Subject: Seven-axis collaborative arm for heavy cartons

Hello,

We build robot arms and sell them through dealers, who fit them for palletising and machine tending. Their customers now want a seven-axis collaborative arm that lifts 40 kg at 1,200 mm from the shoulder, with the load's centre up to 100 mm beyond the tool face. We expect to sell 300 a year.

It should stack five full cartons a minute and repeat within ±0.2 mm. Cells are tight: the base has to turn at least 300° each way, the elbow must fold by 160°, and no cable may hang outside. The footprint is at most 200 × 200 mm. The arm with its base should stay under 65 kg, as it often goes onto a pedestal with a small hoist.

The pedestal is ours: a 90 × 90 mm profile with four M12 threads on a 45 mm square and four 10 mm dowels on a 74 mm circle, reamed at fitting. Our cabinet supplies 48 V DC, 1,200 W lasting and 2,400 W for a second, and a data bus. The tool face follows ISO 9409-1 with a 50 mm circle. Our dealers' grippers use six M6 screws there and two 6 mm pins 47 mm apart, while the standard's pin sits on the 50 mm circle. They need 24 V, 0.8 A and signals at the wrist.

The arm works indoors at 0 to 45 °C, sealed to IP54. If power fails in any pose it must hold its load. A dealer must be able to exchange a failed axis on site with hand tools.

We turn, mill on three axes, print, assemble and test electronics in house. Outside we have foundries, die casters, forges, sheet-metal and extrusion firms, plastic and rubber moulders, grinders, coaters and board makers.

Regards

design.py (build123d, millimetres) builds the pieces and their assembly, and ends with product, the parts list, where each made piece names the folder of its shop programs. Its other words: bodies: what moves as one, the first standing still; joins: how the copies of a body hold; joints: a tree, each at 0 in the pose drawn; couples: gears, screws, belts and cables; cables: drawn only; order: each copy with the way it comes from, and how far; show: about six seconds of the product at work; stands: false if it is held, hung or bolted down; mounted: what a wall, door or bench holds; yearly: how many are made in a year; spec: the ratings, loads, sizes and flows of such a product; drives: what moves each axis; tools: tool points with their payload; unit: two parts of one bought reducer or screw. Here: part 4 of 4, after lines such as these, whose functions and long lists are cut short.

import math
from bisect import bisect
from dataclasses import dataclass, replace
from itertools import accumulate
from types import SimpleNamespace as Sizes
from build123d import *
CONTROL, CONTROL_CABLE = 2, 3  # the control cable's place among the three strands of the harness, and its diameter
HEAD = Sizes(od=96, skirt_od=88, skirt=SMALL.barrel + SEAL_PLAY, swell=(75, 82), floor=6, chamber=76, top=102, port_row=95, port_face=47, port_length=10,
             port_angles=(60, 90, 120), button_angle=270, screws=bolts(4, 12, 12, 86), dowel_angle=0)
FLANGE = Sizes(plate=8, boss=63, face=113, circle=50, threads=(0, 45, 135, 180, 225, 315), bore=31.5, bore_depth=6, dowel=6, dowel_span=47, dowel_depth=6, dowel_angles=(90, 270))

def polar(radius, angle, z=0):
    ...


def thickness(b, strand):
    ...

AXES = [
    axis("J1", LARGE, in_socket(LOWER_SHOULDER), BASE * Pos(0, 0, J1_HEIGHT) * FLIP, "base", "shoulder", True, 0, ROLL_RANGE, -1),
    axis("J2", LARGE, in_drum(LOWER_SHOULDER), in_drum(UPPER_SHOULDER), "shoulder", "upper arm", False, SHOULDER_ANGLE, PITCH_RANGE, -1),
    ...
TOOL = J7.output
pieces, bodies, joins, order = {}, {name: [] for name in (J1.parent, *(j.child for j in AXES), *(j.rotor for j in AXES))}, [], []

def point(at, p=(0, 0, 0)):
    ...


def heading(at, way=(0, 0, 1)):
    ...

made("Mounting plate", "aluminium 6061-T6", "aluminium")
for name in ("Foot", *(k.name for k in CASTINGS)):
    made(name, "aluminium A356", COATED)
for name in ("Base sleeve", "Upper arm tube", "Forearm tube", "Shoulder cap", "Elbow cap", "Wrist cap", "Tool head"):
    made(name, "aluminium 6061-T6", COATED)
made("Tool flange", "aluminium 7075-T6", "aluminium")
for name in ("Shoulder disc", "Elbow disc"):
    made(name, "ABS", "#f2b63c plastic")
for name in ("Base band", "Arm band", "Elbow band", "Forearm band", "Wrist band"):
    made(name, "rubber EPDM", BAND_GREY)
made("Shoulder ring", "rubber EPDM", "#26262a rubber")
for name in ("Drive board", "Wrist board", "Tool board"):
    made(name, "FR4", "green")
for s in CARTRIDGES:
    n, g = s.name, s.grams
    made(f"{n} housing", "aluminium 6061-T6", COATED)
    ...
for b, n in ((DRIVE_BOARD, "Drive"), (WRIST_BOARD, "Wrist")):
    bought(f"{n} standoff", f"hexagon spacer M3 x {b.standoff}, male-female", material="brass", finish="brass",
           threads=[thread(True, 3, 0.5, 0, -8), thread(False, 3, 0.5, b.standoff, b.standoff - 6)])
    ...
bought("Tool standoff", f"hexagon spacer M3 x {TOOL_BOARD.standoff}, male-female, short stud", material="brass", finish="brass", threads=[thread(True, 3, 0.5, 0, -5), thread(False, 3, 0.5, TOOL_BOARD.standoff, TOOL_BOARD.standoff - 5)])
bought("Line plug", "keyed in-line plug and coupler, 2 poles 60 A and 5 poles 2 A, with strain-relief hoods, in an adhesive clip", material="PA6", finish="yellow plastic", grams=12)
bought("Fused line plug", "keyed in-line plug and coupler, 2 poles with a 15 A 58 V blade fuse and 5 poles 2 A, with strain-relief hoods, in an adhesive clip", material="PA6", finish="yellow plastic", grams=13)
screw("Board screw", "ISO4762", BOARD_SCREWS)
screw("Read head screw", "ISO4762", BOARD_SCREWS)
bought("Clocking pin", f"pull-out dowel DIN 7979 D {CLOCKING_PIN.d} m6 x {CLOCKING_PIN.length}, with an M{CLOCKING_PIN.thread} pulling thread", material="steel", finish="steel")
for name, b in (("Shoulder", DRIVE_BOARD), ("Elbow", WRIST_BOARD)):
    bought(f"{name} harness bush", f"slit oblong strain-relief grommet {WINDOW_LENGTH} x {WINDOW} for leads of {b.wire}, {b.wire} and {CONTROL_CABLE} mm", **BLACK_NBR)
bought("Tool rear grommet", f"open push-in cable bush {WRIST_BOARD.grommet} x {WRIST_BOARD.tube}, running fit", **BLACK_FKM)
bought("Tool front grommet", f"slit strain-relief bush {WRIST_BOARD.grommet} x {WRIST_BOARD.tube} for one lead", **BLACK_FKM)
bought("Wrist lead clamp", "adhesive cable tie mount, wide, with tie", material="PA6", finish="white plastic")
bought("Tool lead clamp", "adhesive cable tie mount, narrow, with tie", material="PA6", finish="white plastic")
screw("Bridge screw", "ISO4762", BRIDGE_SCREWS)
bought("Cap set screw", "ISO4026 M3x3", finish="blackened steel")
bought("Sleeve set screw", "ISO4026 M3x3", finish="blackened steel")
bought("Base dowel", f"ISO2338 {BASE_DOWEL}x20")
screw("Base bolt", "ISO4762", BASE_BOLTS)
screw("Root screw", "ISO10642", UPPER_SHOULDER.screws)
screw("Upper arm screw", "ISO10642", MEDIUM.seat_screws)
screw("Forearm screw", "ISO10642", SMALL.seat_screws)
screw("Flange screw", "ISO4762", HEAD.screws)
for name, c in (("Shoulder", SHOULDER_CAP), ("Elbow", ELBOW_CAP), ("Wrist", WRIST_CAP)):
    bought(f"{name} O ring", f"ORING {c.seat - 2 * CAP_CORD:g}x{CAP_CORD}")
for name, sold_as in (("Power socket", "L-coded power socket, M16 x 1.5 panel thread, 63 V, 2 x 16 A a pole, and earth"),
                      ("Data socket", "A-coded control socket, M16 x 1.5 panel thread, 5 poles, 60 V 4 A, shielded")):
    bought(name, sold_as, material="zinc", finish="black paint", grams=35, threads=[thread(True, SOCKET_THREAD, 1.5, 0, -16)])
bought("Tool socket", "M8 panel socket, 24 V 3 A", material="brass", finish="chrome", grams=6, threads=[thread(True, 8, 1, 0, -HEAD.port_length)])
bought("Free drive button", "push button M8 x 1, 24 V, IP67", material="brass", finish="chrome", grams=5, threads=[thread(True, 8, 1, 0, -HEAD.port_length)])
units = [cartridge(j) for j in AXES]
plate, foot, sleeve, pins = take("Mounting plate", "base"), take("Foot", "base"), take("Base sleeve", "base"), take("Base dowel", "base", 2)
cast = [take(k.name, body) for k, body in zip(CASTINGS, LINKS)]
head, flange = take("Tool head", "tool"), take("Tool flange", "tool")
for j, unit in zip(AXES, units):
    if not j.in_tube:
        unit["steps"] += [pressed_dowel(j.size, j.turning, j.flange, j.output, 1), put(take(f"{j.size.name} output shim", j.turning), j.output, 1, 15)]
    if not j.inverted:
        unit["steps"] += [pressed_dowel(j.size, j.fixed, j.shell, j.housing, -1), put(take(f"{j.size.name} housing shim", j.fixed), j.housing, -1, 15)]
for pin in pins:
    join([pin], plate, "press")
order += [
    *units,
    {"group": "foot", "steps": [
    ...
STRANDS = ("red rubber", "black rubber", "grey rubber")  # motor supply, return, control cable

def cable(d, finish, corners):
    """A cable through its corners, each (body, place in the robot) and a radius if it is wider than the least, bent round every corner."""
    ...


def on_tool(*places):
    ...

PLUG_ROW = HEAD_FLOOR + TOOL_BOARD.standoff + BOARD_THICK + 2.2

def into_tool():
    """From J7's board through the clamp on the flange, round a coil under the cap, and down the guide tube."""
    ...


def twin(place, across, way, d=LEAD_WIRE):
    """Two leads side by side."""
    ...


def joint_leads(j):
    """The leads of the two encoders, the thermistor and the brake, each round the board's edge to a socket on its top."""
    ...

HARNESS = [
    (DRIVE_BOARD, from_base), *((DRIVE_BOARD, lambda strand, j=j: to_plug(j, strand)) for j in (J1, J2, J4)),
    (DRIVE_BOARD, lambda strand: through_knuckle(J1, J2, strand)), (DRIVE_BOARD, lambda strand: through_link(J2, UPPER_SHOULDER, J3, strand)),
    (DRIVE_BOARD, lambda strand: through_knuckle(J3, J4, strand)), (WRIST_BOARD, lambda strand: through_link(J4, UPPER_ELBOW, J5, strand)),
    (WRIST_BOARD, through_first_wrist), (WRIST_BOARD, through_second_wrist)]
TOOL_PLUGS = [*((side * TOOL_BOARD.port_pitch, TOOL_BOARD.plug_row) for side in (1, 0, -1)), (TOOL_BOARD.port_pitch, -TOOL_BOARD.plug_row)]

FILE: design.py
# Rails, all from the controller's cabinet
#   Motor supply: 48 V, 25 A (1,200 W) and 50 A for a second, at the power socket, fused with 25 A. The controller plans every move within these 2,400 W,
#     and within 720 W for the wrist; the cabinet clamps the braking energy. The rail runs from board to board on XT60 plugs and 2.5 mm2 wire,
#     and from the 15 A fuse in the plug behind J4 on XT30 plugs and 1 mm2. The frame is earthed through the power socket's shell.
#   Logic: 48 V, fused with 1.6 A, on the control cable (five cores, JST PH plugs). It stays on in a stop, so that encoders, bus and gripper stay alive.
#     Each drive board makes 3.3 V and the gate drivers' 12 V from it (two LM5164). The tool board makes 24 V, 1 A in all for the three tool sockets (LM5164),
#     and 3.3 V (AP63203); its return is a core of the control cable, which the drive boards only pass on.
#   Enable: 48 V, fused with 1.6 A, on the control cable. It alone feeds the brake coils, and through Q8 it alone lets the 12 V reach the upper gates.
#     Without it a bridge can give no torque, but its lower transistors still short the winding.
# Stopping
#   The two-channel stop is of category 1 (IEC 60204-1). The drives first brake at peak torque: J2, with 40 kg at reach and the tool at its 2 m/s, stands in 0.35 s.
#     At standstill, and after 0.7 s at the latest, the safety relay's delayed contacts open the motor supply's contactor and Enable, and the studs drop.
#   A 48 V battery in the cabinet bridges all three rails, so a mains failure ends in the same ramp.
#   A drive that loses its bus, its supply or Enable shorts its winding, which lets the loaded J2 creep at about 3 degrees a second until a tooth meets a stud.
#   The rescue key, with the pendant's enabling switch held, closes Enable and the contactor, from the mains or the battery. The drive takes up the load and turns
#     the tooth off its stud, the coil pulls the studs, and the arm is jogged or pushed off a trapped person at 250 mm/s at most, with its weight balanced.
#     If that drive has failed, the load is lifted a hand's breadth by a sling, which frees the studs without slipping the clutch.
# Loads and inputs
#   Motors J1, J2 (55 A, peak 75 A) and J3, J4 (39 A, peak 63 A): the Drive board's three half bridges (100 V); the stator's 10 mm2 pins plug into sockets J3..J5.
#   Motors J5, J6, J7 (16 A, peak 26 A): the Wrist board's three half bridges (100 V); the stator's 3 mm2 pins plug into sockets J3..J5.
#   Output encoder and motor encoder of each joint (3.3 V, SPI): a supply pair and a signal triple each, to sockets J8 and J9.
#   Brake of each joint (24 V, 0.2 A): switch Q7 pulls it in with the full 48 V and holds it at half duty; a pair to socket J10.
#   Thermistor in each winding: a pair to socket J11. It and TH1 beside the power stage let the drive cut back its current.
#   Bus: RS-485 on a pair of the control cable, from the data socket through every board, ended by 120 Ohm on the tool board.
#   Tool sockets: two outputs, two inputs and an RS-485 port with a transceiver of its own, two pairs each to J2..J4 of the tool board. Free drive button: a pair to J5 there.
# The strands are two single fine-wire cores and one control cable, all rated for 150 C and for a twist of 360 degrees a metre. Each joint twists them only between two grips,
# and no twist gets to a crimp: from the bush in its board to a line plug's hood (J1, J2, J4), a harness bush (J3, J5) or a lead clamp (J6); J7's from its lead clamp to its front bush.
# Between these grips lie a metre or more at each roll joint, and 350 mm or more at J2 and J4, which are threaded at mid travel.
# The strands from board to board in shoulder, elbow and wrist are drawn on their shortest way; they are 100 mm longer, so that a link comes off far enough to reach its plugs
# A joint's own lead gets its board plugs after it has been threaded through the guide tube.
cables = [
    *(cable(thickness(b, strand), finish, way(strand)) for b, way in HARNESS for strand, finish in enumerate(STRANDS)),
    cable(CONTROL_CABLE, STRANDS[CONTROL], into_tool()),
    *(lead for j in AXES for lead in joint_leads(j)),
    *(lead for a, plug in zip((*HEAD.port_angles, HEAD.button_angle), TOOL_PLUGS)
      for lead in twin(on_tool, (1, 0), [polar(HEAD.port_face - HEAD.port_length, a, HEAD.port_row + 1.5), (*plug, PLUG_ROW + 1)], 1.6)),
]


# One cycle of palletising, as angles of J1 to J7 and seconds.
PALLETISING = [
    ((-35, 30, 0, 90, 0, 60, 0), 1.2),  # over the conveyor, tool down
    ((-35, 54, 0, 92, 0, 34, 90), 1),  # on the carton
    ((-35, 12, 0, 70, 0, 98, 90), 1),  # lift
    ((60, 12, 50, 80, -12, 92, 0), 1.5),  # swing past the column, elbow out
    ((120, 57, 0, 90, 0, 33, -90), 1.5),  # set down on the pallet
    ((120, 20, 0, 75, 0, 85, -90), 1),  # clear
    (tuple(j.angle for j in AXES), 1.8),
]

product = {
    "name": "Seven-axis collaborative robot arm, 1200 mm, 40 kg",
    "yearly": 300,
    "pieces": pieces,
    "bodies": bodies,
    "joins": joins,
    # There are no hard stops. The motor encoders count their turns without power, so the controller always knows the harness's twist and holds each range.
    "joints": [
        *({"name": j.name, "type": "hinge", "on": j.parent, "moves": j.child, "at": point(j.housing), "axis": heading(j.housing, (0, 0, j.way)), "range": j.range} for j in AXES),
        *({"name": j.rotor, "type": "hinge", "on": j.fixed, "moves": j.rotor, "at": point(j.housing), "axis": heading(j.housing, (0, 0, j.way))} for j in AXES)],
    # With the flexspline held and the circular spline as output, the rotor turns ratio + 1 times, the same way.
    "couples": [{"follows": j.rotor, "drive": j.name, "ratio": (j.size.ratio + 1) * (-1 if j.inverted else 1),
                 "between": j.wave + (j.flex if j.inverted else j.spline), "unit": True} for j in AXES],
    "drives": [{"joint": j.name, "by": j.stator + j.magnets, "rated": j.size.rated, "peak": j.size.peak, "speed": j.size.speed, "brake": True} for j in AXES],
    "tools": [{"on": flange[0], "at": point(TOOL, (0, 0, FLANGE.face)), "payload_kg": 40}],
    "cables": cables,
    "order": order,
    "show": [{"move": {j.name: angle - j.angle for j, angle in zip(AXES, pose)}, "seconds": seconds} for pose, seconds in PALLETISING],
    "stands": False,
    "mounted": plate,
    "spec": {"grams": 51200, "volts": 48, "watts": 1200, "ip": 54, "mates": [[flange[0], "PCD 50"]]},
}
